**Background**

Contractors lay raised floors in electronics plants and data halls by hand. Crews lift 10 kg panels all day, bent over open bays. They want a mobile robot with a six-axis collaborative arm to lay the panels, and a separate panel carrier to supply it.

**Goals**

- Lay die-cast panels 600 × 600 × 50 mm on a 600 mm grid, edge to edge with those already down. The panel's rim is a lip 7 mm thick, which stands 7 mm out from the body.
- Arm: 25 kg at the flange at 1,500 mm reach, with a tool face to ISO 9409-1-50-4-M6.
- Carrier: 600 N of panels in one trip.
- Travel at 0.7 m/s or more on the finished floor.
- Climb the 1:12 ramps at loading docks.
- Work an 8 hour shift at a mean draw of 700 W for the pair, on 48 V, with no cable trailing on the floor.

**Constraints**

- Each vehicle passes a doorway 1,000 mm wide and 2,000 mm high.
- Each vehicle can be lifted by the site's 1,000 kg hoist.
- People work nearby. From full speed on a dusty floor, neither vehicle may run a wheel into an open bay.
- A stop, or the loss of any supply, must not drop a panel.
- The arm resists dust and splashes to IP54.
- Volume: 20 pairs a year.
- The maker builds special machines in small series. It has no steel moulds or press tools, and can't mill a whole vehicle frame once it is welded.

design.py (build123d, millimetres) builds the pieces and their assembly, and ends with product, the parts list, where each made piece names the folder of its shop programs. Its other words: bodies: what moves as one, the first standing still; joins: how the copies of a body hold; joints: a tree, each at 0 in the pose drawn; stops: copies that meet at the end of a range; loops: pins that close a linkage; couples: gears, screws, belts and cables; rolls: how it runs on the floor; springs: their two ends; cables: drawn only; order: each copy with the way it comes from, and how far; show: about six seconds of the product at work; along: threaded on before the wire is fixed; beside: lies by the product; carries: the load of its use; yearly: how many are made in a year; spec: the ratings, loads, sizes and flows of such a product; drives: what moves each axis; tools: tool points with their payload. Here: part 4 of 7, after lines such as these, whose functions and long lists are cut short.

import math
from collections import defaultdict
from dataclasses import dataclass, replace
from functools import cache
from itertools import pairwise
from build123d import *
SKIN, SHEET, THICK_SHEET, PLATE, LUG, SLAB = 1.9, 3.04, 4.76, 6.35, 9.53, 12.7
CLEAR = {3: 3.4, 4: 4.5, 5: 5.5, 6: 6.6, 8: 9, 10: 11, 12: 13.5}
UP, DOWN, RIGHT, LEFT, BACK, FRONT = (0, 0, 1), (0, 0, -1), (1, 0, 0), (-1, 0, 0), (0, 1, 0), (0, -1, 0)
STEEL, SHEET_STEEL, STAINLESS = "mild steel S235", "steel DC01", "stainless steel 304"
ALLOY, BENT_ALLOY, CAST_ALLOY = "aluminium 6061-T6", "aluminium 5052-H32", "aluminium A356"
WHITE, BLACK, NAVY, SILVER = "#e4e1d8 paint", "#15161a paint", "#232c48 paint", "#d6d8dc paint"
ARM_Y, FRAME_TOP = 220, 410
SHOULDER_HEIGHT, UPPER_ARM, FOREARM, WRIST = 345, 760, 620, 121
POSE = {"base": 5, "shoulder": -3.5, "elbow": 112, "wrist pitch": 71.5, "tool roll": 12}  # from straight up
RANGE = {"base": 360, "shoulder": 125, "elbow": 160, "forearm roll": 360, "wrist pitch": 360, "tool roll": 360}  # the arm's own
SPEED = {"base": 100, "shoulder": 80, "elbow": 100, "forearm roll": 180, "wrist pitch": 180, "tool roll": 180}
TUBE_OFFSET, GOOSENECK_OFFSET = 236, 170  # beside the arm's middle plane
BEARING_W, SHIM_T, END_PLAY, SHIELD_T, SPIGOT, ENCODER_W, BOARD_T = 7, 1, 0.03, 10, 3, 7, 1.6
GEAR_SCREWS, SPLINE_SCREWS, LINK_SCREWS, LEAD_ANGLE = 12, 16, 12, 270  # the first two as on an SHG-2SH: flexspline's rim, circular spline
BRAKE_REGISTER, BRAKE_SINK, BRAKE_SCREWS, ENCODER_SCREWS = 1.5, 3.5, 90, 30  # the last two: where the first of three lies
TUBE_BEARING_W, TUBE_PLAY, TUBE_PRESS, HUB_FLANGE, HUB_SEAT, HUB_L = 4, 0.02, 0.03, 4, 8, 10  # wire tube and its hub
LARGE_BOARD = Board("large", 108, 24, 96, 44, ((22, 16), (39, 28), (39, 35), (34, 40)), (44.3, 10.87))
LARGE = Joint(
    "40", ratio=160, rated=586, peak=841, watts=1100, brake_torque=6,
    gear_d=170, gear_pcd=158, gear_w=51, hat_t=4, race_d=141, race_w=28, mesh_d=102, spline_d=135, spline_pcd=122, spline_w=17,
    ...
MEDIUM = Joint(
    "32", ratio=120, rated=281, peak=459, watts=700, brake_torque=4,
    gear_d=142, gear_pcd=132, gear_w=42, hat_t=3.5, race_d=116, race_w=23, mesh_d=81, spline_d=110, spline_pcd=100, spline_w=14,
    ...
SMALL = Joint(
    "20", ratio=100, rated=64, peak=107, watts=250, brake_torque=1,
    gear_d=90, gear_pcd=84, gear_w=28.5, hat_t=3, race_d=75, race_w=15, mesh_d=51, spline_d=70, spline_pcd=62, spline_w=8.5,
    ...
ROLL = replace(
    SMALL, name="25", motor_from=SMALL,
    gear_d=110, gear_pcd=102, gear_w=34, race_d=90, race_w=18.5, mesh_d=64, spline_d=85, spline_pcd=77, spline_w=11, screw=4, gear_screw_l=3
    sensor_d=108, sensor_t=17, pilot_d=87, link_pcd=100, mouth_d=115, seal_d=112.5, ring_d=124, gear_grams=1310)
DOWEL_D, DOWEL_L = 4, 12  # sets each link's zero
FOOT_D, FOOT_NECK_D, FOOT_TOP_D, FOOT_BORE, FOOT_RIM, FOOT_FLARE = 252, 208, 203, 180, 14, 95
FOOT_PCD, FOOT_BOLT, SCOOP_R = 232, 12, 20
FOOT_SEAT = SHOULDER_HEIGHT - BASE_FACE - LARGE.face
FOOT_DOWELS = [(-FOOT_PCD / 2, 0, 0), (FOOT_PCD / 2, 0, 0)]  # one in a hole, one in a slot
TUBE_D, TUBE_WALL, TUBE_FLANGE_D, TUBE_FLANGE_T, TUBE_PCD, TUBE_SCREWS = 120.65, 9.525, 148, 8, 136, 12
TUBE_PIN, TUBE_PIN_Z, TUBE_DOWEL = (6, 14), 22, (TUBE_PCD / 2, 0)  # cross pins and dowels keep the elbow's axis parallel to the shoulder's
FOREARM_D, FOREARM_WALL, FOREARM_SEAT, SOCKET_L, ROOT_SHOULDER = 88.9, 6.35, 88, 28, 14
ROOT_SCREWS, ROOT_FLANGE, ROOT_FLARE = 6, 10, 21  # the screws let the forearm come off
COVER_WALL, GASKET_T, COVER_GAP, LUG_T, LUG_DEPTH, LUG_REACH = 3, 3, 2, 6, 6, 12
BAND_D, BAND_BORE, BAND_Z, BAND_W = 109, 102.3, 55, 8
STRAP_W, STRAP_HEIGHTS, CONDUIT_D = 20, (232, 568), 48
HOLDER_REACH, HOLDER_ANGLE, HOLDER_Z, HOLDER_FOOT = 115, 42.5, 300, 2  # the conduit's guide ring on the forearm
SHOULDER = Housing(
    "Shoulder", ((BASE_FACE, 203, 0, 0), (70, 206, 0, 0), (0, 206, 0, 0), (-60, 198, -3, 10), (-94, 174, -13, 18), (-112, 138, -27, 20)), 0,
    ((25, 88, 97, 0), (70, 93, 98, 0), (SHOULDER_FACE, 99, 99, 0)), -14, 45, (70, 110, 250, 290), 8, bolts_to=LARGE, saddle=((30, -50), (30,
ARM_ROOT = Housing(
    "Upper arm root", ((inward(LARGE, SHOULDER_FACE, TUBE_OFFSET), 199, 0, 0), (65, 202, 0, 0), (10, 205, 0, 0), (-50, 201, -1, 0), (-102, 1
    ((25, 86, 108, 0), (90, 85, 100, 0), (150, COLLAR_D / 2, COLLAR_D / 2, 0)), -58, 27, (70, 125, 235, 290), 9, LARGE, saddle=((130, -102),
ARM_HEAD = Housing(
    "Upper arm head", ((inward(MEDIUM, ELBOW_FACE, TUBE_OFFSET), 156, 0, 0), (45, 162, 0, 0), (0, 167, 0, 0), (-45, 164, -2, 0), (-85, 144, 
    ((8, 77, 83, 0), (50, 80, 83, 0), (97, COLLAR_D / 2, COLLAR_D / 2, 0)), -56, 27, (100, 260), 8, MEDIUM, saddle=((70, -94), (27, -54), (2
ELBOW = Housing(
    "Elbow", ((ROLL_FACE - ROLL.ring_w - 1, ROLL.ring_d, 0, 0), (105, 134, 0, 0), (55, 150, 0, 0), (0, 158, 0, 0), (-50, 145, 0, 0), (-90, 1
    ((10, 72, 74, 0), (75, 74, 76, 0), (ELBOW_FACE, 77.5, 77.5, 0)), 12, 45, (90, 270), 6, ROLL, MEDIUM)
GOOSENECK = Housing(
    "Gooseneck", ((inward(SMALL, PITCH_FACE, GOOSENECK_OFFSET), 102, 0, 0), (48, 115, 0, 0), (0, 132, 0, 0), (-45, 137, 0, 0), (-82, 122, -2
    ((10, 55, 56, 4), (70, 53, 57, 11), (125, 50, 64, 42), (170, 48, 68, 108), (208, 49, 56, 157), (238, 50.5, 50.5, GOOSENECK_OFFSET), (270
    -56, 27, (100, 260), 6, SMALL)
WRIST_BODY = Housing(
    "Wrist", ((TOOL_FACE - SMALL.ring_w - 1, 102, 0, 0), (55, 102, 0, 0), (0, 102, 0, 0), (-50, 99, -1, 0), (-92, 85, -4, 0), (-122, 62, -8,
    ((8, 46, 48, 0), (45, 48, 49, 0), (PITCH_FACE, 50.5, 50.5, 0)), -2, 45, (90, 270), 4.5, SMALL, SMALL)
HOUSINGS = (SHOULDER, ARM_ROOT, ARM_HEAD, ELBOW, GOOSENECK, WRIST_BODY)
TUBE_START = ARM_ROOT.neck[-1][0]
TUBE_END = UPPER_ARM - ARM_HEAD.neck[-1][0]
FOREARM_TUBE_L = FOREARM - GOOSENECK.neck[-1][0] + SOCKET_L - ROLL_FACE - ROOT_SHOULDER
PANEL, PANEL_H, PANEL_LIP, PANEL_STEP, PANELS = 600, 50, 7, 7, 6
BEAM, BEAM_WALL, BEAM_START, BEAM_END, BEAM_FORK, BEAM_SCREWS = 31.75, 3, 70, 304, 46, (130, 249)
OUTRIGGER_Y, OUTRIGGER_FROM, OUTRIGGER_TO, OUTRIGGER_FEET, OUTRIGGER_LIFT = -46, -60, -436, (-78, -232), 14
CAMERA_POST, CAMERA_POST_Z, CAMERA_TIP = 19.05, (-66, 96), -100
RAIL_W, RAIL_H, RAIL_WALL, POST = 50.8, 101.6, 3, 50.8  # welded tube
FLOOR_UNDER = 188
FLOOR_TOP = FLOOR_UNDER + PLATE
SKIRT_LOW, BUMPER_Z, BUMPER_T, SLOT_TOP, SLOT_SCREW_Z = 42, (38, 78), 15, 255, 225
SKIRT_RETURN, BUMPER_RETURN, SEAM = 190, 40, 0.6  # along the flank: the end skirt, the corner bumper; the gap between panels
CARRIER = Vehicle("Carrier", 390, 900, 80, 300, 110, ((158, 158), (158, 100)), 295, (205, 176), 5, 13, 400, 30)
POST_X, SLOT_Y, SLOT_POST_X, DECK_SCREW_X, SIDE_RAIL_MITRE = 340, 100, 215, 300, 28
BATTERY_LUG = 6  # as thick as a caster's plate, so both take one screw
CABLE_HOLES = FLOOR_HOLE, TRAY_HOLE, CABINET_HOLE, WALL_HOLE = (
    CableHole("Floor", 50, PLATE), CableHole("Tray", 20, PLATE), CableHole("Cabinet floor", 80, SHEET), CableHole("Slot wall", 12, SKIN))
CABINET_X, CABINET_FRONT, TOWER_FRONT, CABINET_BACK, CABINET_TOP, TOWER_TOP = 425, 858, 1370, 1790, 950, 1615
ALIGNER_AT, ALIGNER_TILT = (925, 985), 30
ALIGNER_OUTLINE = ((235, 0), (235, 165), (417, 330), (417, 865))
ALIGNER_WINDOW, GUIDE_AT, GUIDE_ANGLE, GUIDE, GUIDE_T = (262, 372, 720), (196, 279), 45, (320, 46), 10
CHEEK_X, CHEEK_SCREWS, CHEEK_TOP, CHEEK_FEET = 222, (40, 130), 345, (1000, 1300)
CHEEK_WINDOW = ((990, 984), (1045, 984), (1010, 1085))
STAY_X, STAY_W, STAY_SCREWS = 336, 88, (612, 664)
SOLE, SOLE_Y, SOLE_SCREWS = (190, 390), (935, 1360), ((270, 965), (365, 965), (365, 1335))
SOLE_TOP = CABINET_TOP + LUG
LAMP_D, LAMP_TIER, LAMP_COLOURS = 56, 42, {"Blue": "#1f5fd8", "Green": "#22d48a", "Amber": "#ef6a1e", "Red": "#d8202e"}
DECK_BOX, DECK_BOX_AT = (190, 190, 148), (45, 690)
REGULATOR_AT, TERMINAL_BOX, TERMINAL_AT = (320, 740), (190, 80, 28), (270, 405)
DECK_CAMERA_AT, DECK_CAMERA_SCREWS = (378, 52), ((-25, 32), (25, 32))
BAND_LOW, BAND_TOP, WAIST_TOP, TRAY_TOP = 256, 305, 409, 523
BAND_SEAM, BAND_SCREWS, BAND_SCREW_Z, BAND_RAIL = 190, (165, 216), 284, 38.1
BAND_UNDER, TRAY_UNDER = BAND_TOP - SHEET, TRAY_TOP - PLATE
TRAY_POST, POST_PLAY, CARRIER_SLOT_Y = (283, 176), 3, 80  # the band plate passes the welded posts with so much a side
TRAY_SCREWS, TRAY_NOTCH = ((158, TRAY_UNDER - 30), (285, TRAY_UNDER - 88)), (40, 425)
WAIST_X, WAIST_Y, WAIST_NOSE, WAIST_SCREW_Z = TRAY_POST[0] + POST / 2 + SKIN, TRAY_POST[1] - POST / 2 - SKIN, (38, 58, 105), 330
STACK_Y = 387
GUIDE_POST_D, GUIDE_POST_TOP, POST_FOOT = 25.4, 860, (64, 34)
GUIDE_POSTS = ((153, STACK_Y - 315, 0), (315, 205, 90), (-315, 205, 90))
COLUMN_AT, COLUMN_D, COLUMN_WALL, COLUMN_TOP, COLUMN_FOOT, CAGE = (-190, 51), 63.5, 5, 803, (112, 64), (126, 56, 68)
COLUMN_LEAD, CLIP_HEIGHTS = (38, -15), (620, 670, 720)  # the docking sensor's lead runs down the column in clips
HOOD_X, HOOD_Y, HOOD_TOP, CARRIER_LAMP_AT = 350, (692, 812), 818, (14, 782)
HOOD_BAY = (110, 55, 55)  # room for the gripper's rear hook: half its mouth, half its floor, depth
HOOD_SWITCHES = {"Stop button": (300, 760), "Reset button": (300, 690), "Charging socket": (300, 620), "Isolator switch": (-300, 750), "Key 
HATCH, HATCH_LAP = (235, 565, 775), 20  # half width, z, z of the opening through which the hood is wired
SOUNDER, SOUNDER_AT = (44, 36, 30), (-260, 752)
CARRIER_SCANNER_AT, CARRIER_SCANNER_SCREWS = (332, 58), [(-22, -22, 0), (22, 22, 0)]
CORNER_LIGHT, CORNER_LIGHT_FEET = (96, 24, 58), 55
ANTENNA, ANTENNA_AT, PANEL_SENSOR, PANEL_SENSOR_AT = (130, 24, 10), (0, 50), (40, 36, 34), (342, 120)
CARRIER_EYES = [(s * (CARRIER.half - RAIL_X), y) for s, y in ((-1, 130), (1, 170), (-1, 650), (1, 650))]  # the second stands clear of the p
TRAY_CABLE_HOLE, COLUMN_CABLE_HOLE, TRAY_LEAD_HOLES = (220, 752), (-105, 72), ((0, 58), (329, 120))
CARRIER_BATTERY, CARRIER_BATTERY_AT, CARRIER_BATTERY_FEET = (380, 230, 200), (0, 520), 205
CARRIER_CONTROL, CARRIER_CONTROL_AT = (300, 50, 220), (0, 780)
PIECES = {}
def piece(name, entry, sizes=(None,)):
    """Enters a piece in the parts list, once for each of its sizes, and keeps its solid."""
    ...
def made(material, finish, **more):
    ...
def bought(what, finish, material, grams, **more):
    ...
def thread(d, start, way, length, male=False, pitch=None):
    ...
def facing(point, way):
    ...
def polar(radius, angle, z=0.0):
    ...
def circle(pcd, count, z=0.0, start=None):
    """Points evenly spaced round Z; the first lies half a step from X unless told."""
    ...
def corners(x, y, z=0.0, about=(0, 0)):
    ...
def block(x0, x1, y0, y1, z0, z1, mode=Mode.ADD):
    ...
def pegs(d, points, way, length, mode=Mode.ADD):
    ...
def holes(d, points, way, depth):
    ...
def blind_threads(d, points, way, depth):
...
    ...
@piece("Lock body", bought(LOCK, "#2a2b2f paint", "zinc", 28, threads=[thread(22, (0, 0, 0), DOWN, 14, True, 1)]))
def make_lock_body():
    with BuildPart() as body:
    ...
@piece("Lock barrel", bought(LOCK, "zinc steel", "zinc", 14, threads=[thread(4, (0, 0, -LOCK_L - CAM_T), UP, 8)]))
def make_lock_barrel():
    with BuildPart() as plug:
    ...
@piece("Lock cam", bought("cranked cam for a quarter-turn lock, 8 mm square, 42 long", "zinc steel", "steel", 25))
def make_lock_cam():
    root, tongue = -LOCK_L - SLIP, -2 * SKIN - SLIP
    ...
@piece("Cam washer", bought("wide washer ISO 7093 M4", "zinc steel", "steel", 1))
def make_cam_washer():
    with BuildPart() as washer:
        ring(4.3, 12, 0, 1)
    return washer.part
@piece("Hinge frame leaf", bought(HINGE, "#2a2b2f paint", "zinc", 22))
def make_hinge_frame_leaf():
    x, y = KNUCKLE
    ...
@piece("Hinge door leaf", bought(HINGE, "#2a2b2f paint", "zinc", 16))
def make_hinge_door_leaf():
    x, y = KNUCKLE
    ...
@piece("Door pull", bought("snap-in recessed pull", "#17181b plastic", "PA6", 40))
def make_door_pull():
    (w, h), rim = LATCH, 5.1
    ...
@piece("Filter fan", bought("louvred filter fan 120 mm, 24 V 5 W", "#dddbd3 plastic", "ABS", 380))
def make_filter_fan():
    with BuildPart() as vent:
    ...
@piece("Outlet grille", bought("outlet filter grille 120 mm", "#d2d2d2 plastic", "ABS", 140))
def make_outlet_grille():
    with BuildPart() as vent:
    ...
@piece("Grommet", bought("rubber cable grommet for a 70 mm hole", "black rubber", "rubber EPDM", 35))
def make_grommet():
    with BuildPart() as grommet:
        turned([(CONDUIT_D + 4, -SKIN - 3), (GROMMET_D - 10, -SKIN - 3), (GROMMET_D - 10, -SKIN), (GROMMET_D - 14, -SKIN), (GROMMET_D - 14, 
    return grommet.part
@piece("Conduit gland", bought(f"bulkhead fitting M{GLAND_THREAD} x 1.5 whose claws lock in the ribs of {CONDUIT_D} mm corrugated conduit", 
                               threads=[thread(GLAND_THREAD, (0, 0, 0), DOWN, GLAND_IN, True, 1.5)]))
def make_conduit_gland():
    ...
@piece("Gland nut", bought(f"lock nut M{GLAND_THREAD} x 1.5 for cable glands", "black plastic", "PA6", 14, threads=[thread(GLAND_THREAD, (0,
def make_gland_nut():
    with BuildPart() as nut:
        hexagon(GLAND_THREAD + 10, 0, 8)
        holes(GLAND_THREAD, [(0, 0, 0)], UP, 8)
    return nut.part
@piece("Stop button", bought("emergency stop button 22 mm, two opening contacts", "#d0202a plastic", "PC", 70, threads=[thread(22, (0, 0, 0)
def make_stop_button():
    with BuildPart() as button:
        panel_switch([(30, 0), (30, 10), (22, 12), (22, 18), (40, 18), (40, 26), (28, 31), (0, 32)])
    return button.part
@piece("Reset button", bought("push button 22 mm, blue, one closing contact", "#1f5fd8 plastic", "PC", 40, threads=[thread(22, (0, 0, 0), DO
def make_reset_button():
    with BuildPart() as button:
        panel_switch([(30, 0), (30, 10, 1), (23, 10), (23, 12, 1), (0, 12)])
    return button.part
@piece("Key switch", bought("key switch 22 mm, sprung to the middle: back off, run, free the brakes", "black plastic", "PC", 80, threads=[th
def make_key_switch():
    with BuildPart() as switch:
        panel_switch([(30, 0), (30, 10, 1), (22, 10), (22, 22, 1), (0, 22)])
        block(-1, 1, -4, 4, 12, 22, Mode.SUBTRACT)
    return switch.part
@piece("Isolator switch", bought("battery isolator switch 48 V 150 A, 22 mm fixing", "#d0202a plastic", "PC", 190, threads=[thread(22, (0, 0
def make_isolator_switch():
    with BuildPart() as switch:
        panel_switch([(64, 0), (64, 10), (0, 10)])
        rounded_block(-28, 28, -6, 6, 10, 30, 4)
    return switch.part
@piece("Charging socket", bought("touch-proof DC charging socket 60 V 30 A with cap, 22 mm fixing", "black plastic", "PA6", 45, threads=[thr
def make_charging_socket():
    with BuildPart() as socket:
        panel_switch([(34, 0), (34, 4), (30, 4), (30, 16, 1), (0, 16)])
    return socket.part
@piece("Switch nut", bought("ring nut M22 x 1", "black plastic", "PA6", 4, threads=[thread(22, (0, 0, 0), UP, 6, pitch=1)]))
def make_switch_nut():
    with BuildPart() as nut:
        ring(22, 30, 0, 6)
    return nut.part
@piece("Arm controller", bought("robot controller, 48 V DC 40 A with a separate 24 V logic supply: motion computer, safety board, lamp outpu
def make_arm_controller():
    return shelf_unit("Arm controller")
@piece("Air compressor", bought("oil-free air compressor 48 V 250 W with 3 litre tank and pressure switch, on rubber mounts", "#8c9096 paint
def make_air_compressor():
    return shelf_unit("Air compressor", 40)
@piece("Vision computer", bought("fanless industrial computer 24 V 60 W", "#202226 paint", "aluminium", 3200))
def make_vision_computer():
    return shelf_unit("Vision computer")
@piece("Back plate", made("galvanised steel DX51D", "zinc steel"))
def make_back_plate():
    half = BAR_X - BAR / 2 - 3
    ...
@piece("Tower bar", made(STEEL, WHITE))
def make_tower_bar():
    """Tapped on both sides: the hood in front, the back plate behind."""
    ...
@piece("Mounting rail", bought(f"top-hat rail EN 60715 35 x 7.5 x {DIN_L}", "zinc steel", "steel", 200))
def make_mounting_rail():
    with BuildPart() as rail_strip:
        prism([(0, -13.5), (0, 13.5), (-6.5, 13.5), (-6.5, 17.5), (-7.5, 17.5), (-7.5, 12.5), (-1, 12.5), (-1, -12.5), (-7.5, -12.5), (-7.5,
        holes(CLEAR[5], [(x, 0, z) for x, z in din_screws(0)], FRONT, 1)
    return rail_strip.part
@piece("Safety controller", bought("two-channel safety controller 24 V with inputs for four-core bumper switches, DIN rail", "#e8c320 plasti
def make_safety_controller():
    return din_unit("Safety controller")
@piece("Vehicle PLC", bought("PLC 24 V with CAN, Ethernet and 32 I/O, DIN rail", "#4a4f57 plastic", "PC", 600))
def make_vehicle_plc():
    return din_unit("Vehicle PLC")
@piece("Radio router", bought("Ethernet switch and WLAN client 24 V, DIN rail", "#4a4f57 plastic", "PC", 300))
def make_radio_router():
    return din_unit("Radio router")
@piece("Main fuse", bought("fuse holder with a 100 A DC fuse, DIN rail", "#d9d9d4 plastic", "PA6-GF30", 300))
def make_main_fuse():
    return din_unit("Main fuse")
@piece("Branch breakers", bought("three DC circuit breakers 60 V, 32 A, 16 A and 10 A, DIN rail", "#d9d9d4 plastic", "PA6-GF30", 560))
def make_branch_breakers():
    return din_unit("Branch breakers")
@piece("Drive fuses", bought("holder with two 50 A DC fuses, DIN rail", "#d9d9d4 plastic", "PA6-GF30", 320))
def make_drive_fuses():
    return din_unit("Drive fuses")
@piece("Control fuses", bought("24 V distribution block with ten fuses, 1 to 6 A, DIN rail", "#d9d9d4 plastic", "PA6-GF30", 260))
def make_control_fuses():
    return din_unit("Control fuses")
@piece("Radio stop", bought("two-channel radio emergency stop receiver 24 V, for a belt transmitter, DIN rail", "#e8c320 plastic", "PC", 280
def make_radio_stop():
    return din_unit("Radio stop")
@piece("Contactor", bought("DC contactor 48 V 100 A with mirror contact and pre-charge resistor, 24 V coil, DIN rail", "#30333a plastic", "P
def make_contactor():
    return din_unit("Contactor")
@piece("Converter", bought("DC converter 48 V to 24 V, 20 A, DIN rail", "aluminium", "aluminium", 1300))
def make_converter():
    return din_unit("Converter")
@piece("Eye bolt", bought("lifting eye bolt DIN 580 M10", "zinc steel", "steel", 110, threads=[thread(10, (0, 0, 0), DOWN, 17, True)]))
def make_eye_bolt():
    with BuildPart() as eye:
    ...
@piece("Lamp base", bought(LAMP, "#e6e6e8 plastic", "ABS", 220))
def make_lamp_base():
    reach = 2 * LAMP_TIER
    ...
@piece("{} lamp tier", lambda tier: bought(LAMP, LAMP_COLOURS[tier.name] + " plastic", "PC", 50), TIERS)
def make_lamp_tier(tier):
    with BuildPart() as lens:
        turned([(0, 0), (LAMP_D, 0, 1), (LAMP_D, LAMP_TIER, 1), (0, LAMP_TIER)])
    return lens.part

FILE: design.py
ALIGNER = Plane((0, *ALIGNER_AT), x_dir=RIGHT, z_dir=Vector(FRONT).rotate(Axis.X, -ALIGNER_TILT))


def behind_aligner(s):
    """y and z of the aligner's back, s up its slope."""
    return tuple(ALIGNER.from_local_coords((0, s, -PLATE)))[1:]


def guide_place(side):
    return Pos(side * GUIDE_AT[0], GUIDE_AT[1]) * Rot(0, 0, side * GUIDE_ANGLE)


GUIDE_SCREWS = [(k * (GUIDE[0] / 2 - 26), 0, 0) for k in (-1, 0, 1)]


@piece("Aligner plate", made(ALLOY, "#4b4a42 paint"))
def make_aligner_plate():
    half, low, high = ALIGNER_WINDOW
    with BuildPart() as plate:
        prism([*ALIGNER_OUTLINE, *((-x, s) for x, s in ALIGNER_OUTLINE[::-1])], -PLATE, PLATE, radius=12)
        rounded_block(-half, half, low, high, -PLATE, 0, 24, Mode.SUBTRACT)
        holes(5, [(guide_place(side) * Pos(*p)).position for side in (-1, 1) for p in GUIDE_SCREWS], DOWN, PLATE)
        sunk_holes(5, mirrored([(CHEEK_X, s, 0) for s in CHEEK_SCREWS] + [(STAY_X, s, 0) for s in STAY_SCREWS]), DOWN, PLATE)
        break_edges(PLATE)
    return plate.part


@piece("Aligner guide", made("acetal (POM)", "#2b2d36 plastic"))
def make_aligner_guide():
    with BuildPart() as guide:
        rounded_block(-GUIDE[0] / 2, GUIDE[0] / 2, -GUIDE[1] / 2, GUIDE[1] / 2, 0, GUIDE_T, 8)
        holes(CLEAR[5], GUIDE_SCREWS + mirrored([(GUIDE_SCREWS[2][0] * 0.6, 0, 0)]), UP, GUIDE_T)  # two stay open
    return guide.part


@piece("Aligner cheek", made(ALLOY, "#a9aaad paint"))
def make_aligner_cheek():
    (y0, z0), (y1, z1) = behind_aligner(0), behind_aligner(CHEEK_TOP)
    with BuildPart() as cheek:
        prism([(y0 + 12, SOLE_TOP), (SOLE_Y[1], SOLE_TOP), (SOLE_Y[1], z1), (y1, z1), (y0, z0)], -SLAB / 2, SLAB, Plane.YZ)
        prism(CHEEK_WINDOW, -SLAB / 2, SLAB, Plane.YZ, 8, Mode.SUBTRACT)
        blind_threads(5, [(0, *behind_aligner(s)) for s in CHEEK_SCREWS], -ALIGNER.z_dir, 12)
        blind_threads(6, [(0, y, SOLE_TOP) for y in CHEEK_FEET], UP, 14)
    return cheek.part


STAY_Y = behind_aligner(STAY_SCREWS[0] - 45)[0]
STAY_FEET = [(s * 24, STAY_Y + 22, SOLE_TOP + THICK_SHEET) for s in (-1, 1)]


@piece("Aligner stay", made(BENT_ALLOY, "#23242e paint"))
def make_aligner_stay():
    with BuildPart() as stay:
        folded([behind_aligner(STAY_SCREWS[1] + 30), behind_aligner(STAY_SCREWS[0] - 45), (STAY_Y, SOLE_TOP), (STAY_Y + 60, SOLE_TOP)], THICK_SHEET, -STAY_W / 2, STAY_W, Plane.YZ, 6)
        holes(5, [(0, *behind_aligner(s)) for s in STAY_SCREWS], -ALIGNER.z_dir, THICK_SHEET)
        holes(CLEAR[6], STAY_FEET, DOWN, THICK_SHEET)
        break_edges(THICK_SHEET)
    return stay.part


@piece("Right aligner sole", made(ALLOY, "#dedcd6 paint"))
def make_right_aligner_sole():
    with BuildPart() as sole:
        rounded_block(*SOLE, *SOLE_Y, CABINET_TOP, SOLE_TOP, 6)
        holes(CLEAR[8], [(x, y, SOLE_TOP) for x, y in SOLE_SCREWS], DOWN, LUG)
        holes(6, [(STAY_X + x, y, SOLE_TOP) for x, y, _ in STAY_FEET], DOWN, LUG)
        sunk_holes(6, [(CHEEK_X, y, CABINET_TOP) for y in CHEEK_FEET], UP, LUG)
        break_edges(LUG)
    return sole.part


@piece("Left aligner sole", made(ALLOY, "#dedcd6 paint"))
def make_left_aligner_sole():
    return mirror(make_right_aligner_sole(), Plane.YZ)


@piece("Deck box", bought("latched enclosure IP65 with a three-channel 24 V sensor amplifier and display", "#c9c7c6 plastic", "PC", 1400))
def make_deck_box():
    length, width, height = DECK_BOX
    with BuildPart() as box:
        lugged_box(length, width, height - 30, length / 2 + 10, 5, radius=10)
        rounded_block(-length / 2 - 4, length / 2 + 4, -width / 2 - 4, width / 2 + 4, height - 32, height, 12)
        chamfer(box.faces().sort_by(Axis.Z)[-1].edges(), 4)
        for x in (-50, 50):
            block(x - 12, x + 12, -width / 2 - 10, -width / 2, height - 58, height - 12)
        block(length / 2, length / 2 + 10, -12, 12, height - 58, height - 12)
        block(-20, 42, -width / 2, -width / 2 + 10, 24, 76, Mode.SUBTRACT)
    return box.part


@piece("Deck display", bought("latched enclosure IP65 with a three-channel 24 V sensor amplifier and display", "#5a1218 plastic", "PC", 90))
def make_deck_display():
    face = -DECK_BOX[1] / 2
    with BuildPart() as display:
        block(-20, 42, face - 2, face + 10, 24, 76)
        for x in (-6, 11, 28):
            block(x - 6, x + 6, face - 4, face, 30, 70)
    return display.part


@piece("Terminal box", bought("flat terminal box 24 V, 8 ways, with a USB 3 extender", "#e8e6df plastic", "ABS", 220))
def make_terminal_box():
    length, width, height = TERMINAL_BOX
    with BuildPart() as box:
        lugged_box(*TERMINAL_BOX, length / 2 + 8, 4)
        pegs(9, corners(length / 2 - 25, width / 2 - 12, height), UP, 3)  # the lid's screws
    return box.part


REGULATOR_SCREWS = (140, 165)


@piece("Regulator post", made(STAINLESS, "stainless steel"))
def make_regulator_post():
    with BuildPart() as stand:
        folded([(-30, 0), (16, 0), (16, 180)], PLATE, -24, 48, Plane.XZ, 12)
        holes(CLEAR[5], lug_points((-8, 0), 14, along_y=True), UP, PLATE)
        holes(CLEAR[4], [(16, 0, z) for z in REGULATOR_SCREWS], LEFT, PLATE)
    return stand.part


@piece("Air regulator", bought("filter regulator G1/4 with gauge and shut-off valve", "aluminium", "aluminium", 420, threads=[thread(4, (0, 0, z), RIGHT, 9) for z in REGULATOR_SCREWS]))
def make_air_regulator():
    with BuildPart() as unit:
        rounded_block(0, 44, -22, 22, 122, 176, 4)
        pegs(34, [(24, 0, 122)], DOWN, 66)
        pegs(12, [(24, 0, 56)], DOWN, 14)
        pegs(26, [(24, 0, 176)], UP, 16)
        pegs(40, [(44, 0, 140)], RIGHT, 28)
        pegs(15, [(24, -44, 160)], BACK, 88)
        holes(4, [(0, 0, z) for z in REGULATOR_SCREWS], RIGHT, 9)
    return unit.part


@piece("Camera bracket", made(SHEET_STEEL, WHITE))
def make_camera_bracket():
    with BuildPart() as bracket:
        folded([(-22, 32 - SKIN), (10, 32 - SKIN), (10, 0), (40, 0)], SKIN, -45, 90, Plane.YZ)
        holes(CLEAR[4], [(*p, 0) for p in DECK_CAMERA_SCREWS], UP, SKIN)
        holes(CLEAR[3], [(s * 22.5, -10, 32) for s in (-1, 1)], DOWN, SKIN)
    return bracket.part


@piece("Floor camera", bought("depth camera 90 x 25 x 25, USB", "#1c1d20 paint", "aluminium", 72, threads=[thread(3, (s * 22.5, -10, 32 - SKIN), DOWN, 6) for s in (-1, 1)]))
def make_floor_camera():
    with BuildPart() as camera:
        prism([(-45, 5), (45, 5), (45, 32 - SKIN), (-45, 32 - SKIN)], -1, 25, Plane.XZ, 11)
        holes(3, [(s * 22.5, -10, 32 - SKIN) for s in (-1, 1)], DOWN, 6)
    return camera.part


# ================================================================ Carrier
CARRIER_SLOT_POSTS = [(s * SLOT_POST_X, CARRIER_SLOT_Y + SKIN + POST / 2) for s in (-1, 1)]
TRAY_POSTS = CARRIER.both_ends([(s * TRAY_POST[0], TRAY_POST[1]) for s in (-1, 1)])
BAND_SIDE_SCREWS = mirrored([(CARRIER.middle - 160, BAND_SCREW_Z)])


@piece("Tray post", made(STEEL, WHITE))
def make_tray_post():
    """Tapped on three sides, so that it fits at each corner."""
    with BuildPart() as tube:
        add(post(TRAY_UNDER - FLOOR_TOP, [WAIST_SCREW_Z - FLOOR_TOP]))
        holes(5, [(-POST, 0, z - FLOOR_TOP) for z in (SLOT_SCREW_Z, WAIST_SCREW_Z + 30)], RIGHT, 2 * POST)
    return tube.part


@piece("Band post", made(STEEL, WHITE))
def make_band_post():
    return post(BAND_UNDER - FLOOR_TOP, [SLOT_SCREW_Z - FLOOR_TOP])


@piece("Band plate", made(SHEET_STEEL, "#1b1d26 paint"))
def make_band_plate():
    v, room = CARRIER, POST / 2 + POST_PLAY
    with BuildPart() as plate:
        prism(v.outline(SKIN + 0.4), BAND_UNDER, SHEET, radius=4)
        rounded_block(-240, 240, 150, v.length - 150, BAND_UNDER, BAND_TOP, 10, Mode.SUBTRACT)
        for x, y in TRAY_POSTS:
            rounded_block(x - room, x + room, y - room, y + room, BAND_UNDER, BAND_TOP, 4, Mode.SUBTRACT)
        sunk_holes(4, v.both_ends([(CARRIER_SCANNER_AT[0] + x, CARRIER_SCANNER_AT[1] + y, BAND_TOP) for x, y, _ in CARRIER_SCANNER_SCREWS]), DOWN, SHEET)
        break_edges(SHEET)
    return plate.part


def band_rail(length, screws):
    with BuildPart() as tube:
        box_tube(BAND_RAIL, BAND_RAIL, RAIL_WALL, length)
        holes(5, [(x, -BAND_RAIL / 2, BAND_SCREW_Z - BAND_UNDER + BAND_RAIL / 2) for x, _ in screws], BACK, RAIL_WALL)
    return tube.part


BAND_END_SCREWS = mirrored([(x, BAND_SCREW_Z) for x in BAND_SCREWS])


@piece("Band end rail", made(STEEL, WHITE))
def make_band_end_rail():
    return band_rail(540, BAND_END_SCREWS + mirrored([(255, 0)]))


@piece("Band side rail", made(STEEL, WHITE))
def make_band_side_rail():
    return band_rail(CARRIER.length - 270, BAND_SIDE_SCREWS)


@piece("Middle band", made(SHEET_STEEL, WHITE))
def make_middle_band():
    with BuildPart() as band:
        panel(SEAM - BAND_SEAM, BAND_SEAM - SEAM, BAND_LOW, BAND_TOP, mirrored([(BAND_SCREWS[0], BAND_SCREW_Z)]))
        break_edges(SKIN)
    return band.part


@piece("Short band", made(SHEET_STEEL, WHITE))
def make_short_band():
    with BuildPart() as band:
        panel(BAND_SEAM + SEAM, CARRIER.half - CARRIER.cut, BAND_LOW, BAND_TOP, [(BAND_SCREWS[1], BAND_SCREW_Z), (255, BAND_SCREW_Z)])
    return band.part


@piece("Long band", made(SHEET_STEEL, WHITE))
def make_long_band():
    v = CARRIER
    with BuildPart() as band:
        folded([(-v.half, v.length - 110), *v.outline()[:2], (-BAND_SEAM - SEAM, 0)], SKIN, BAND_LOW, BAND_TOP - BAND_LOW)
        nose_holes(v, [(BAND_SCREWS[1], BAND_SCREW_Z)], [(v.middle + y, z) for y, z in BAND_SIDE_SCREWS])
        break_edges(SKIN)
    return band.part


@piece("Carrier end slot wall", made(SHEET_STEEL, WHITE))
def make_carrier_end_slot_wall():
    knee = SLOT_POST_X + POST / 2 + 4
    with BuildPart() as wall:
        folded([(-WAIST_X + 2, WAIST_Y - 2), (-knee, CARRIER_SLOT_Y), (knee, CARRIER_SLOT_Y), (WAIST_X - 2, WAIST_Y - 2)], SKIN, FLOOR_TOP + 0.5, BAND_LOW - FLOOR_TOP + 4)
        holes(CLEAR[5], [(x, CARRIER_SLOT_Y, SLOT_SCREW_Z) for x, _ in CARRIER_SLOT_POSTS], BACK, SKIN)
        break_edges(SKIN)
    return wall.part


def side_wall(z0, z1, screw_z):
    half = CARRIER.middle - WAIST_Y - SKIN - 0.4
    with BuildPart() as wall:
        panel(-half, half, z0, z1, mirrored([(CARRIER.middle - TRAY_POST[1], screw_z)]))
        break_edges(SKIN)
    return wall.part


@piece("Carrier side slot wall", made(SHEET_STEEL, WHITE))
def make_carrier_side_slot_wall():
    return side_wall(FLOOR_TOP + 0.5, BAND_LOW + 4, SLOT_SCREW_Z)


@piece("Side waist", made(SHEET_STEEL, "#0e0f15 paint"))
def make_side_waist():
    return side_wall(BAND_TOP + 0.5, WAIST_TOP + 5, WAIST_SCREW_Z + 30)


@piece("End waist", made(SHEET_STEEL, "#0e0f15 paint"))
def make_end_waist():
    half, y, root = WAIST_NOSE
    with BuildPart() as waist:
        folded([(-WAIST_X, WAIST_Y), (-root, WAIST_Y), (-half, y), (half, y), (root, WAIST_Y), (WAIST_X, WAIST_Y)], SKIN, BAND_TOP + 0.5, WAIST_TOP + 4.5 - BAND_TOP)
        holes(CLEAR[5], [(s * TRAY_POST[0], WAIST_Y, WAIST_SCREW_Z) for s in (-1, 1)], BACK, SKIN)
        holes(8, [(0, y, z) for z in (325, 395)], BACK, SKIN)
        break_edges(SKIN)
    return waist.part


def foot_screws(x, y, turn, z=TRAY_TOP):
    return lug_points((x, y), POST_FOOT[0] / 2 - 9, z, bool(turn))


def column_screws(at=(0, 0), z=0.0):
    return lug_points((at[0], at[1] + 8), COLUMN_FOOT[0] / 2 - 9, z)


def hood_bay(y, beyond=0.0):
    mouth, floor, depth = HOOD_BAY
    return [(-mouth - beyond, y - beyond), (-floor, y + depth), (floor, y + depth), (mouth + beyond, y - beyond)]


def hood_screws(z):
    return corners(HOOD_X + 14, (HOOD_Y[1] - HOOD_Y[0]) / 2 - 20, z, (0, sum(HOOD_Y) / 2))


@piece("Tray", made(STEEL, WHITE))
def make_tray():
    through = lambda d, points: holes(d, [(x, y, TRAY_TOP) for x, y, *_ in points], DOWN, PLATE)
    with BuildPart() as tray:
        prism(CARRIER.outline(SKIN + 0.4), TRAY_UNDER, PLATE, radius=4)
        rounded_block(-225, 225, STACK_Y - 230, STACK_Y + 268, TRAY_UNDER, TRAY_TOP, 20, Mode.SUBTRACT)  # the battery's hatch
        through(6, [*(p for at in GUIDE_POSTS for p in foot_screws(*at)), *column_screws(COLUMN_AT)])
        through(5, [*hood_screws(0), *lug_points(CARRIER_CONTROL_AT, CARRIER_CONTROL[0] / 2 + 12)])
        through(4, [*lug_points(ANTENNA_AT, ANTENNA[0] / 2 + 8), *lug_points(PANEL_SENSOR_AT, PANEL_SENSOR[0] / 2 + 7)])
        through(10, CARRIER_EYES)
        through(FLOOR_HOLE.d, [TRAY_CABLE_HOLE])
        through(TRAY_HOLE.d, [COLUMN_CABLE_HOLE])
        through(9, TRAY_LEAD_HOLES)
        break_edges(PLATE)
    return tray.part


TRAY_FLANK_SCREWS = [(y, z + TRAY_UNDER - FLOOR_UNDER) for y, z in CARRIER.flank_screws]
TRAY_SIDE_SCREWS = [(x, z + TRAY_UNDER - FLOOR_UNDER) for x, z in side_skirt_screws(CARRIER)]


@piece("Tray end fascia", made(SHEET_STEEL, WHITE))
def make_tray_end_fascia():
    with BuildPart() as fascia:
        folded(nose_line(CARRIER, SKIRT_RETURN - SEAM), SKIN, WAIST_TOP, TRAY_TOP - WAIST_TOP)
        nose_holes(CARRIER, TRAY_SCREWS, TRAY_FLANK_SCREWS)
        block(-TRAY_NOTCH[0], TRAY_NOTCH[0], 0, SKIN, WAIST_TOP, TRAY_NOTCH[1], Mode.SUBTRACT)
        break_edges(SKIN)
    return fascia.part


@piece("Tray side fascia", made(SHEET_STEEL, WHITE))
def make_tray_side_fascia():
    half = (CARRIER.side_skirt - SEAM) / 2
    with BuildPart() as fascia:
        panel(-half, half, WAIST_TOP, TRAY_TOP, TRAY_SIDE_SCREWS)
        break_edges(SKIN)
    return fascia.part


@piece("Guide post", made(STAINLESS, "stainless steel"))
def make_guide_post():
    with BuildPart() as rod:
        turned([(0, 0), (GUIDE_POST_D, 0), (GUIDE_POST_D, GUIDE_POST_TOP - TRAY_TOP - LUG, 4), (0, GUIDE_POST_TOP - TRAY_TOP - LUG)])
        blind_threads(8, [(0, 0, 0)], UP, 16)
    return rod.part


@piece("Post foot", made(ALLOY, "aluminium"))
def make_post_foot():
    length, width = POST_FOOT
    with BuildPart() as foot:
        rounded_block(-length / 2, length / 2, -width / 2, width / 2, 0, LUG, 3)
        holes(CLEAR[6], foot_screws(0, 0, 0, 0), UP, LUG)
        sunk_holes(8, [(0, 0, 0)], UP, LUG)
    return foot.part


@piece("Column foot", made(ALLOY, "aluminium"))
def make_column_foot():
    length, width = COLUMN_FOOT
    with BuildPart() as foot:
        rounded_block(-length / 2, length / 2, -width / 2 - 2, width / 2 + 2, 0, LUG, 4)
        holes(CLEAR[6], column_screws(), UP, LUG)
        holes(30, [(0, 0, 0)], UP, LUG)
    return foot.part


@piece("Sensor column", made(ALLOY, "aluminium"))
def make_sensor_column():
    with BuildPart() as column:
        ring(COLUMN_D - 2 * COLUMN_WALL, COLUMN_D, 0, COLUMN_TOP - TRAY_TOP - LUG)
    return column.part


@piece("Cable clip", bought("self-adhesive clip for a 6 mm cable", "black plastic", "PA6", 1))
def make_cable_clip():
    reach = math.hypot(*COLUMN_LEAD)
    with BuildPart() as clip:
        block(0, reach, -5, 5, -4, 4)
        pegs(10, [(reach, 0, -4)], UP, 8)
        holes(6.2, [(reach, 0, -4)], UP, 8)
        holes(COLUMN_D, [(0, 0, -4)], UP, 8)
    return clip.part


CAGE_SCREWS = lug_points((0, -4), 46)


@piece("Column head", made(ALLOY, "aluminium"))
def make_column_head():
    """Toward the stack it ends short of the column, so that a rising panel finds no ledge."""
    with BuildPart() as head:
        rounded_block(-CAGE[0] / 2, CAGE[0] / 2, -34, COLUMN_D / 2 - 2, 0, LUG, 4)
        holes(4, CAGE_SCREWS, UP, LUG)
        holes(30, [(0, 0, 0)], UP, LUG)
    return head.part


@piece("Sensor guard", made(STAINLESS, "stainless steel"))
def make_sensor_guard():
    length, _, height = CAGE
    with BuildPart() as guard:
        folded([(-34, height), (-34, 0), (24, 0)], SHEET, -length / 2, length, Plane.YZ)
        with BuildSketch(Plane.XZ.offset(34)):
            with Locations((0, height / 2 + 5)):
                with GridLocations(20, 13, 6, 4):
                    SlotOverall(14, 7)
        extrude(amount=-SHEET, mode=Mode.SUBTRACT)
        holes(CLEAR[4], CAGE_SCREWS, UP, SHEET)
    return guard.part


@piece("Docking sensor", bought("optical docking and data sensor 24 V", "#3b2a2c plastic", "PC", 180))
def make_docking_sensor():
    with BuildPart() as sensor:
        lugged_box(76, 44, 56, 46, 4)
    return sensor.part


@piece("Carrier hood", made(SHEET_STEEL, WHITE))
def make_carrier_hood():
    with BuildPart() as hood:
        folded([(HOOD_X + 26, TRAY_TOP + SKIN), (HOOD_X, TRAY_TOP + SKIN), (HOOD_X, HOOD_TOP), (-HOOD_X, HOOD_TOP), (-HOOD_X, TRAY_TOP + SKIN), (-HOOD_X - 26, TRAY_TOP + SKIN)],
               SKIN, -HOOD_Y[1], HOOD_Y[1] - HOOD_Y[0], Plane.XZ)
        holes(CLEAR[5], hood_screws(TRAY_TOP), UP, SKIN)
        prism(hood_bay(HOOD_Y[0], 2), HOOD_TOP - SKIN, SKIN, mode=Mode.SUBTRACT)
        holes(CLINCH_M4.shank, [*lamp_screws(CARRIER_LAMP_AT, HOOD_TOP), *lug_points(SOUNDER_AT, SOUNDER[0] / 2 + 7, HOOD_TOP)], DOWN, SKIN)
        holes(10, [(CARRIER_LAMP_AT[0] + 2 * LAMP_TIER + 14, CARRIER_LAMP_AT[1], HOOD_TOP), (*SOUNDER_AT, HOOD_TOP)], DOWN, SKIN)
        break_edges(SKIN)
    return hood.part


@piece("Hood front", made(SHEET_STEEL, WHITE))
def make_hood_front():
    half = HOOD_X - SKIN
    with BuildPart() as wall:
        folded([(-half, 0), *hood_bay(0), (half, 0)], SKIN, TRAY_TOP + 0.5, HOOD_TOP - SKIN - TRAY_TOP - 0.5)
        fillet(wall.edges().filter_by(Axis.Y).filter_by(lambda edge: abs(edge.center().X) > half - 1), 2.5)
    return wall.part


HATCH_SCREWS = [(k * (HATCH[0] - 15), z) for k in (-1, 0, 1) for z in (HATCH[1] - HATCH_LAP / 2, HATCH[2] + HATCH_LAP / 2)]


@piece("Hood back", made(SHEET_STEEL, WHITE))
def make_hood_back():
    half, top = HOOD_X - SKIN, HOOD_TOP - SKIN
    with BuildPart() as wall:
        prism([(-half, TRAY_TOP + 0.5), (half, TRAY_TOP + 0.5), (half, top), (-half, top)], -SKIN, SKIN, Plane.XZ, 2.5)
        holes(22.5, [(x, 0, z) for x, z in HOOD_SWITCHES.values()], BACK, SKIN)
        window(*HATCH, 10)
        holes(CLINCH_M4.shank, [(x, 0, z) for x, z in HATCH_SCREWS], BACK, SKIN)
    return wall.part


@piece("Hood hatch", made(SHEET_STEEL, WHITE))
def make_hood_hatch():
    half, low, high = HATCH[0] + HATCH_LAP, HATCH[1] - HATCH_LAP, HATCH[2] + HATCH_LAP
    with BuildPart() as hatch:
        prism([(-half, low), (half, low), (half, high), (-half, high)], 0, SKIN, Plane.XZ, 6)
        holes(CLEAR[4], [(x, 0, z) for x, z in HATCH_SCREWS], FRONT, SKIN)
        break_edges(SKIN)
    return hatch.part


@piece("Sounder", bought("warning sounder 24 V, 85 dB", "#26272c plastic", "ABS", 50))
def make_sounder():
    with BuildPart() as sounder:
        lugged_box(*SOUNDER, SOUNDER[0] / 2 + 7, 4, 4)
    return sounder.part


@piece("Carrier controller", bought("vehicle controller 48 V with safety relay, radio stop receiver, drive, charging and control fuses, contactor with pre-charge, 24 V converter and WLAN", "#3a3e45 paint", "aluminium", 3500))
def make_carrier_controller():
    with BuildPart() as case:
        lugged_box(*CARRIER_CONTROL, CARRIER_CONTROL[0] / 2 + 12, 5)
    return case.part


@piece("Carrier battery", bought("lithium iron phosphate battery 48 V 30 Ah with protection, thermistor and plug", "#2c3138 paint", "steel", 17000))
def make_carrier_battery():
    with BuildPart() as pack:
        lugged_box(*CARRIER_BATTERY, CARRIER_BATTERY_FEET, 8, BATTERY_LUG, 8)
    return pack.part


CARRIER_SCANNER = "safety laser scanner 24 V, 275 degrees, two OSSD outputs, hung upside down"


@piece("Carrier scanner", bought(CARRIER_SCANNER, "#e6b91e paint", "aluminium", 400, threads=[thread(4, p, DOWN, 9) for p in CARRIER_SCANNER_SCREWS]))
def make_carrier_scanner():
    with BuildPart() as scanner:
        prism([(-46, -50), (0, -50), (50, 0), (50, 46), (-46, 46)], -28, 28, radius=4)
        prism([(-18, -56), (-4, -70), (70, 4), (56, 18), (40, 18), (-18, -40)], -28, 12, radius=3)
        holes(4, CARRIER_SCANNER_SCREWS, DOWN, 9)
    return scanner.part


@piece("Scanner window", bought(CARRIER_SCANNER, "#101114 plastic", "PC", 280))
def make_scanner_window():
    with BuildPart() as window:
        prism([(-18, -54), (-4, -68), (68, 4), (54, 18), (50, 46), (-46, 46), (-46, -50)], -58, 30, radius=3)
        turned([(0, -58), (68, -58), (82, -92), (82, -102, 2), (0, -102)])
    return window.part


@piece("Corner light", bought("LED status lamp 24 V 3 W, green", "#3cf5c8 plastic", "PC", 120))
def make_corner_light():
    with BuildPart() as light:
        lugged_box(*CORNER_LIGHT, CORNER_LIGHT_FEET, 4)
    return light.part


@piece("Radio antenna", bought("flat twin antenna with two leads: WLAN, and 900 MHz for the radio stop", "#1d1e22 plastic", "ABS", 80))
def make_radio_antenna():
    with BuildPart() as antenna:
        lugged_box(*ANTENNA, ANTENNA[0] / 2 + 8, 4)
    return antenna.part


@piece("Panel sensor", bought("photoelectric sensor 24 V on its foot", "#b4b6ba paint", "zinc", 110))
def make_panel_sensor():
    with BuildPart() as sensor:
        lugged_box(*PANEL_SENSOR, PANEL_SENSOR[0] / 2 + 7, 4)
        rounded_block(-20, -8, -10, 10, 0, 70, 2)
    return sensor.part


@piece("Floor panel", bought(f"raised-floor panel {PANEL} x {PANEL} x {PANEL_H}, die-cast aluminium", "#b3b3b8 paint", "aluminium", 10000, prop=True))
def make_floor_panel():
    half, cell = PANEL / 2 - PANEL_STEP, (PANEL - 2 * PANEL_STEP) / 4
    with BuildPart() as tile:
        block(-PANEL / 2, PANEL / 2, -PANEL / 2, PANEL / 2, PANEL_H - PANEL_LIP, PANEL_H)
        rounded_block(-half, half, -half, half, 0, PANEL_H - PANEL_LIP, 6)
        with GridLocations(cell - 1.5, cell - 1.5, 4, 4):
            Box(cell - 7, cell - 7, 2 * (PANEL_H - PANEL_LIP), mode=Mode.SUBTRACT)
    return tile.part


# ================================================================ Where each copy goes, in the order of assembly
PLACES, BODIES, JOINS = defaultdict(list), defaultdict(list), []
JOINTS, DRIVES, COUPLES, STOPS, LOOPS, SPRINGS, CABLES, ORDER = [], [], [], [], [], [], [], []

class Bench:
    """A frame on a body, and the list of steps that fitting pieces in it adds to."""

    def __init__(self, frame, body, steps):
        self.frame, self.body, self.steps = frame, body, steps

    def moved(self, shift=Location(), body=None):
        return Bench(self.frame * shift, body or self.body, self.steps)

    def aside(self):
        return Bench(self.frame, self.body, [])

    def point(self, p):
        return [round(v, 3) for v in (self.frame * Pos(*p)).position]

    def way(self, w):
        return [round(v, 6) for v in (self.frame * Pos(*w)).position - self.frame.position]

    def on(self, p, w=None):
        return [self.body, self.point(p), *([self.way(Vector(w).normalized())] if w else [])]

    def copy(self, name, place=Location(), body=None):
        PLACES[name].append(self.frame * (place if isinstance(place, Location) else Pos(*place)))
        BODIES[body or self.body].append(copy := f"{name}-{len(PLACES[name])}")
        return copy

    def step(self, copies, way=UP, travel=300, **how):
        self.steps.append({"put": list(copies), **(how or {"from": self.way(way), "travel": travel})})
        return copies

    def put(self, name, place=Location(), way=UP, travel=300, body=None, **how):
        return self.step([self.copy(name, place, body)], way, travel, **how)[0]

    def put_all(self, name, places, way=UP, travel=300):
        return self.step([self.copy(name, place) for place in places], way, travel)

    def screw(self, kind, d, length, points, out=UP, travel=None, beyond=None, dry=False):
        """Screws go in together, or one by one where they need a travel of their own; beyond gives the further moves from each place to the open.
        All get medium thread lock but the button heads, and the dry ones, which touch plastics that it would crack."""
        name = f"{kind} screw M{d}x{length}" + ", thread lock" * (kind != "Button" and not dry)
        PIECES[name] = {"bought": f"{SCREWS[kind]} M{d}x{length}", "finish": "blackened steel"}
        if beyond:
            return [self.put(name, facing(p, out), path=[self.way(Vector(out) * (travel or length + 4)), *beyond(p)]) for p in points]
        if travel:
            return [self.put(name, facing(p, out), out, travel) for p in points]
        return self.put_all(name, [facing(p, out) for p in points], out, length + 2)

    def dowels(self, d, length, points, held_in, out=UP):
        name = f"Dowel {d}x{length}"
        PIECES[name] = {"bought": f"ISO2338 {d}x{length}"}
        join("press", held_in, *self.put_all(name, [facing(p, out) for p in points], out, length + 2))

    def clinch(self, nut, sheet, points, out):
        join("press", sheet, *self.put_all(f"Clinch nut {nut.name}", [facing(p, out) for p in points], out, 5))

    def fit(self, name, group, way=UP, travel=300, **how):
        self.steps.append({"group": name, "steps": group.steps})
        self.step(["@" + name], way, travel, **how)

    def hinge(self, name, moves, at=(0, 0, 0), axis=UP, **more):
        JOINTS.append({"name": name, "type": "hinge", "on": self.body, "moves": moves, "at": self.point(at), "axis": self.way(axis), **more})


def join(how, first, *others):
    JOINS.extend([other, first, how] for other in others)


def cable(d, *through, finish="black rubber"):
    CABLES.append({"d": d, "finish": finish, "through": list(through)})


BODIES["frame"] = []


def fit_joint(axis, j, stator_side, housing, link, zero_way):
    """Builds a joint module on the bench and screws it into its housing. Returns the bench of its output face, with X toward the zero dowel."""
    rotor, n, m = axis + " rotor", j.name, j.core.name
    output = Bench(Location(Plane(stator_side.frame.position, x_dir=zero_way, z_dir=stator_side.way(UP))), link, stator_side.steps)
    module = stator_side.aside()
    case = module.put(f"Motor case {n}")
    join("glue", case, stator := module.put(f"Stator {m}", way=DOWN, travel=100))
    spindle = module.moved(body=rotor).aside()
    shaft = spindle.put(f"Rotor shaft {n}")
    join("glue", shaft, magnets := spindle.put(f"Rotor {m}", way=DOWN, travel=120))
    for z, way in ((j.front_bearing, UP), (j.rear_bearing, DOWN)):
        inner, outer = spindle.step([spindle.copy(f"Bearing inner ring {m}", (0, 0, z)), module.copy(f"Bearing outer ring {m}", (0, 0, z))], way, 80)
        join("press", shaft, inner)
    module.fit(axis + " spindle", spindle, DOWN, 160)
    module.put(f"Bearing shim {m}", (0, 0, j.rear_bearing - SHIM_T), DOWN, 70)
    module.put(f"End shield {m}", way=DOWN, travel=70)
    module.screw("Cap", j.can_screw, 16, circle(j.can_pcd, 4, j.shield_back, 0), DOWN)
    # The wave generator is pressed on while the shaft's bare rear end stands on the anvil, so no force passes the bearings
    hat, cam, _, _, spline = module.step([module.copy(f"Flexspline {n}"), spindle.copy(f"Wave generator {n}"), module.copy(f"Crossed roller outer ring {n}"),
                                          output.copy(f"Crossed roller inner ring {n}"), output.copy(f"Circular spline {n}")], UP, 80)
    _, disc = module.step([module.copy(f"Brake {m}", (0, 0, j.brake_back)), spindle.copy(f"Brake disc {m}", (0, 0, j.brake_back))], DOWN, 50)
    module.screw("Cap", 3, j.brake_screw_l, circle(j.brake_pcd, 3, j.brake_back + BRAKE_SINK, BRAKE_SCREWS), DOWN)
    _, steady = module.step([output.copy(f"Tube bearing inner ring {m}", (0, 0, j.shaft_rear)), spindle.copy(f"Tube bearing outer ring {m}", (0, 0, j.shaft_rear))], DOWN, 20)
    join("press", shaft, cam, disc, steady, module.put(f"Shaft seal {m}", (0, 0, j.shaft_front - j.shaft_seal[1]), travel=20, body=rotor))
    _, counter = module.step([module.copy(f"Motor encoder {m}", (0, 0, j.shaft_rear)), spindle.copy(f"Motor encoder ring {m}", (0, 0, j.shaft_rear))], DOWN, 30)
    join("glue", shaft, counter)
    core = output.aside()
    join("press", tube := core.put(f"Wire tube {n}"), core.put(f"Tube hub {m}", (0, 0, j.gear_top - j.core.gear_top), travel=30))
    module.fit(axis + " wire tube", core, UP, 200)
    _, scale_ring = module.step([module.copy(f"Output encoder {m}", (0, 0, j.encoder_back)), output.copy(f"Output encoder ring {m}", (0, 0, j.encoder_back))], DOWN, 30)
    join("glue", tube, scale_ring)
    module.screw("Cap", 3, 20, circle(j.brake_pcd, 3, j.encoder_back, ENCODER_SCREWS), DOWN)
    board, posts = module.moved(Pos(0, 0, j.board_z) * Rot(180, 0, 0)), 2
    feet, heads = circle(j.board.pcd, 4, -j.spacer_l), circle(j.board.pcd, 4, BOARD_T)
    board.put_all(f"Board spacer {m}", feet[posts:], travel=60)
    board.put_all(f"Heat post {m}", feet[:posts], travel=60)
    for layer in ("Heat plate", "Heat pad") if j.board is LARGE_BOARD else ("Small heat plate", "Small heat pad"):
        board.put(layer, travel=30)
    board.put(f"Servo board {j.board.name}", travel=30)
    board.screw("Cap", 3, 8, heads[posts:])
    board.screw("Cap", 3, 12, heads[:posts])
    stator_side.fit(axis + " module", module, UP, 220)
    stator_side.screw("Cap", j.screw, j.gear_screw_l, circle(j.gear_pcd, GEAR_SCREWS, j.race_top))  # on flange sealant
    gauged = output.aside()
    sensor = gauged.put(f"Torque sensor {n}")
    for angle in range(0, 360, 90):
        join("glue", sensor, gauged.put(f"Strain gauge {n}", Rot(0, 0, angle), path=[gauged.way(polar(-5, angle)), gauged.way((0, 0, 30))]))
    gauged.dowels(DOWEL_D, DOWEL_L, [(*j.dowel_at, j.face - DOWEL_L / 2)], sensor)
    output.fit(axis + " sensor", gauged, travel=50)
    output.screw("Cap", j.screw, j.sensor_screw_l, circle(j.spline_pcd, SPLINE_SCREWS, j.sensor_floor))
    output.screw("Cap", 3, 6, circle(j.hub_pcd, 3, j.sensor_floor))
    join("glue", housing, trim := stator_side.put(f"Gap ring {n}", (0, 0, j.mouth), travel=40))
    join("press", trim, stator_side.put(f"Lip seal {n}", (0, 0, j.mouth), travel=40))
    drawn = POSE.get(axis, 0) * SENSE[axis]
    parent, child, sign = (output, stator_side, -1) if axis == "shoulder" else (stator_side, output, 1)
    parent.hinge(axis, child.body, (0, 0, j.face), range=[-RANGE[axis] - drawn, RANGE[axis] - drawn])
    stator_side.hinge(rotor, rotor)
    COUPLES.append({"follows": rotor, "drive": axis, "ratio": sign * (j.ratio + 1), "between": [cam, spline if sign > 0 else hat], "unit": True})
    DRIVES.append({"joint": axis, "by": [stator, magnets], "rated": j.rated, "peak": j.peak, "speed": SPEED[axis], "brake": True})
    MODULES[axis] = stator_side, output, j
    return output.moved(Pos(0, 0, j.face))


def bolt_link(j, face, opening=None):
    """opening: the way to the cover's opening, where that doesn't lie over the screws."""
    beyond = opening and (lambda p: [face.way((-p[0], -p[1], 0.1 * j.ring_d)), opening])
    face.screw("Cap", j.link_screw, j.link_screw_l, circle(j.link_pcd, LINK_SCREWS, j.wall), beyond=beyond)
    if not opening:
        face.steps[-1]["travel"] = 1.6 * j.ring_d


def close_cover(h, bench):
    away = tuple(h.seam_plane.z_dir)
    gasket = bench.put(f"{h.name} gasket", h.seam_plane.offset(COVER_GAP - GASKET_T).location, away, 150)
    join("glue", gasket, cover := bench.put(f"{h.name} cover", way=away, travel=150))
    for place in lug_places(h):
        out = Plane(place).z_dir
        bench.screw("Cap", 3, 8, [place.position - out * 3], tuple(out), 40)
    return cover


def axes(z, x):
    return Location(Plane((0, 0, 0), x_dir=x, z_dir=z))


MODULES = {}
SENSE = {"base": 1, "shoulder": -1, "elbow": -1, "forearm roll": 1, "wrist pitch": -1, "tool roll": -1}
FOOT = Pos(0, ARM_Y, FRAME_TOP)
LINK_1 = FOOT * Pos(0, 0, SHOULDER_HEIGHT) * Rot(0, 0, POSE["base"])
LINK_2 = LINK_1 * Rot(POSE["shoulder"], 0, 0)
LINK_3 = LINK_2 * Pos(0, 0, UPPER_ARM) * Rot(POSE["elbow"], 0, 0)
LINK_5 = LINK_3 * Pos(0, 0, FOREARM) * Rot(POSE["wrist pitch"], 0, 0)
LINK_6 = LINK_5 * Pos(0, 0, WRIST) * Rot(0, 0, -POSE["tool roll"])


def fit_arm(steps):
    foot = Bench(FOOT, "frame", steps)
    shoulder = Bench(LINK_1 * axes(DOWN, RIGHT), "shoulder link", steps)
    upper = Bench(LINK_2, "upper arm", steps)
    root = upper.moved(Pos(TUBE_OFFSET, 0, 0) * axes(LEFT, UP)).aside()
    head = upper.moved(Pos(TUBE_OFFSET, 0, UPPER_ARM) * axes(LEFT, DOWN))
    elbow = Bench(LINK_3, "elbow link", steps)
    gooseneck = Bench(LINK_3 * Pos(GOOSENECK_OFFSET, 0, FOREARM) * axes(LEFT, DOWN), "forearm", steps)
    wrist = Bench(LINK_5, "wrist", steps)
    seat = lambda bench, h: bench.moved(Pos(0, 0, h.seat))

    foot.dowels(8, 20, [(x, y, -10) for x, y, _ in FOOT_DOWELS], "Arm pad-1")
    casting = foot.put("Arm foot")  # on flange sealant
    foot.screw("Cap", FOOT_BOLT, 30, circle(FOOT_PCD, 4, FOOT_RIM))
    face = fit_joint("base", LARGE, foot.moved(Pos(0, 0, FOOT_SEAT)), casting, shoulder.body, shoulder.way(RIGHT))
    shoulder.put("Shoulder housing", way=DOWN)
    bolt_link(LARGE, face, shoulder.way(SHOULDER.seam_plane.z_dir * 300))
    face = fit_joint("shoulder", LARGE, seat(root, ARM_ROOT), root.put("Upper arm root housing"), shoulder.body, shoulder.way(DOWN))
    upper.fit("upper arm root", root, RIGHT, 150)
    root.steps = face.steps = steps
    bolt_link(LARGE, face)

    tube, ends = upper.moved(Pos(TUBE_OFFSET, 0, 0)).aside(), (Pos(0, 0, TUBE_START), Pos(0, 0, TUBE_END) * Rot(180, 0, 0))
    pipe = tube.put("Upper arm tube")
    for end in map(tube.moved, ends):
        join("glue", pipe, flange := end.put("Tube flange", way=DOWN, travel=80))
        end.dowels(*TUBE_PIN, [(TUBE_D / 2 - TUBE_PIN[1], 0, TUBE_PIN_Z)], pipe, RIGHT)  # driven in before the adhesive sets
        end.dowels(DOWEL_D, DOWEL_L, [(*TUBE_DOWEL, DOWEL_L / 2)], flange, DOWN)
    upper.fit("upper arm tube", tube)
    tube.steps = steps
    casting = head.put("Upper arm head housing", way=LEFT)
    for end in ends:
        tube.moved(end).screw("Cap", 6, 16, circle(TUBE_PCD, TUBE_SCREWS, TUBE_FLANGE_T), travel=60)
        for half in (tube.moved(end * Rot(0, 0, turn)) for turn in (0, 180)):
            half.put("Collar half", way=BACK, travel=100)
            half.screw("Cap", 3, 10, [(0, TUBE_FLANGE_D / 2 + 3, TUBE_FLANGE_T / 2)], BACK)
    face = fit_joint("elbow", MEDIUM, seat(head, ARM_HEAD), casting, elbow.body, elbow.way(DOWN))
    casting = elbow.put("Elbow housing", way=LEFT)
    bolt_link(MEDIUM, face)

    face = fit_joint("forearm roll", ROLL, seat(elbow, ELBOW), casting, gooseneck.body, elbow.way(RIGHT))
    face.put("Forearm root")
    bolt_link(ROLL, face)
    pipe = face.put("Forearm tube", (0, 0, ROOT_SHOULDER))
    casting = gooseneck.put("Gooseneck housing", way=LEFT)
    join("glue", pipe, casting)
    for d, z, sides in ((5, SOCKET_L / 2, circle(2, ROOT_SCREWS)), (4, FOREARM_TUBE_L - SOCKET_L / 2, (FRONT, BACK))):
        for side in sides:
            face.screw("Sunk", d, 12, [Vector(side) * GOOSENECK.neck[-1][1] + (0, 0, ROOT_SHOULDER + z)], side)
    face = fit_joint("wrist pitch", SMALL, seat(gooseneck, GOOSENECK), casting, wrist.body, wrist.way(DOWN))
    casting = wrist.put("Wrist housing", way=LEFT)
    bolt_link(SMALL, face, wrist.way(WRIST_BODY.seam_plane.z_dir * 200))
    join("glue", casting, wrist.put("Wrist LED strip", (0, 0, BAND_Z), in_place="wound"), wrist.put("Wrist light ring", (0, 0, BAND_Z), travel=80))
    face = fit_joint("tool roll", SMALL, seat(wrist, WRIST_BODY), casting, "tool", Plane(LINK_6).x_dir)
    _, output, _ = MODULES["tool roll"]
    join("press", "Wire tube 20-2", output.put("Lead bung", (0, 0, SMALL.gear_top + HUB_L), travel=30))
    face.put("Tool flange")
    bolt_link(SMALL, face)

    covers = [close_cover(h, bench) for h, bench in zip(HOUSINGS, (shoulder, root, head, elbow, gooseneck, wrist))]
    crown = shoulder.moved(light_seat(SHOULDER))
    join("glue", covers[0], crown.put("Shoulder LED strip", in_place="wound"), crown.put("Shoulder light ring"))
    for height in STRAP_HEIGHTS:
        join("tie", "Upper arm tube-1", tube.put("Conduit strap", (0, 0, height), in_place="wound"))  # closed by its hook-and-loop tape
    guide = Bench(LINK_3 * Pos(0, 0, HOLDER_Z) * Rot(0, 0, HOLDER_ANGLE), gooseneck.body, steps)
    holder, strap = guide.put("Conduit holder", way=RIGHT, travel=60), guide.put("Holder strap", in_place="wound")
    for held in (pipe, holder):
        join("tie", held, strap)
    return root, tube, head, elbow, gooseneck, wrist


GRIPPER = LINK_6 * Rot(180, 0, 0)
CAMERA_POST_AT, CAMERA_SLIDE = Pos(OUTRIGGER_TO - CAMERA_POST / 2, OUTRIGGER_Y - BEAM / 2), Pos(CAMERA_POST / 2, -CAMERA_POST / 2)
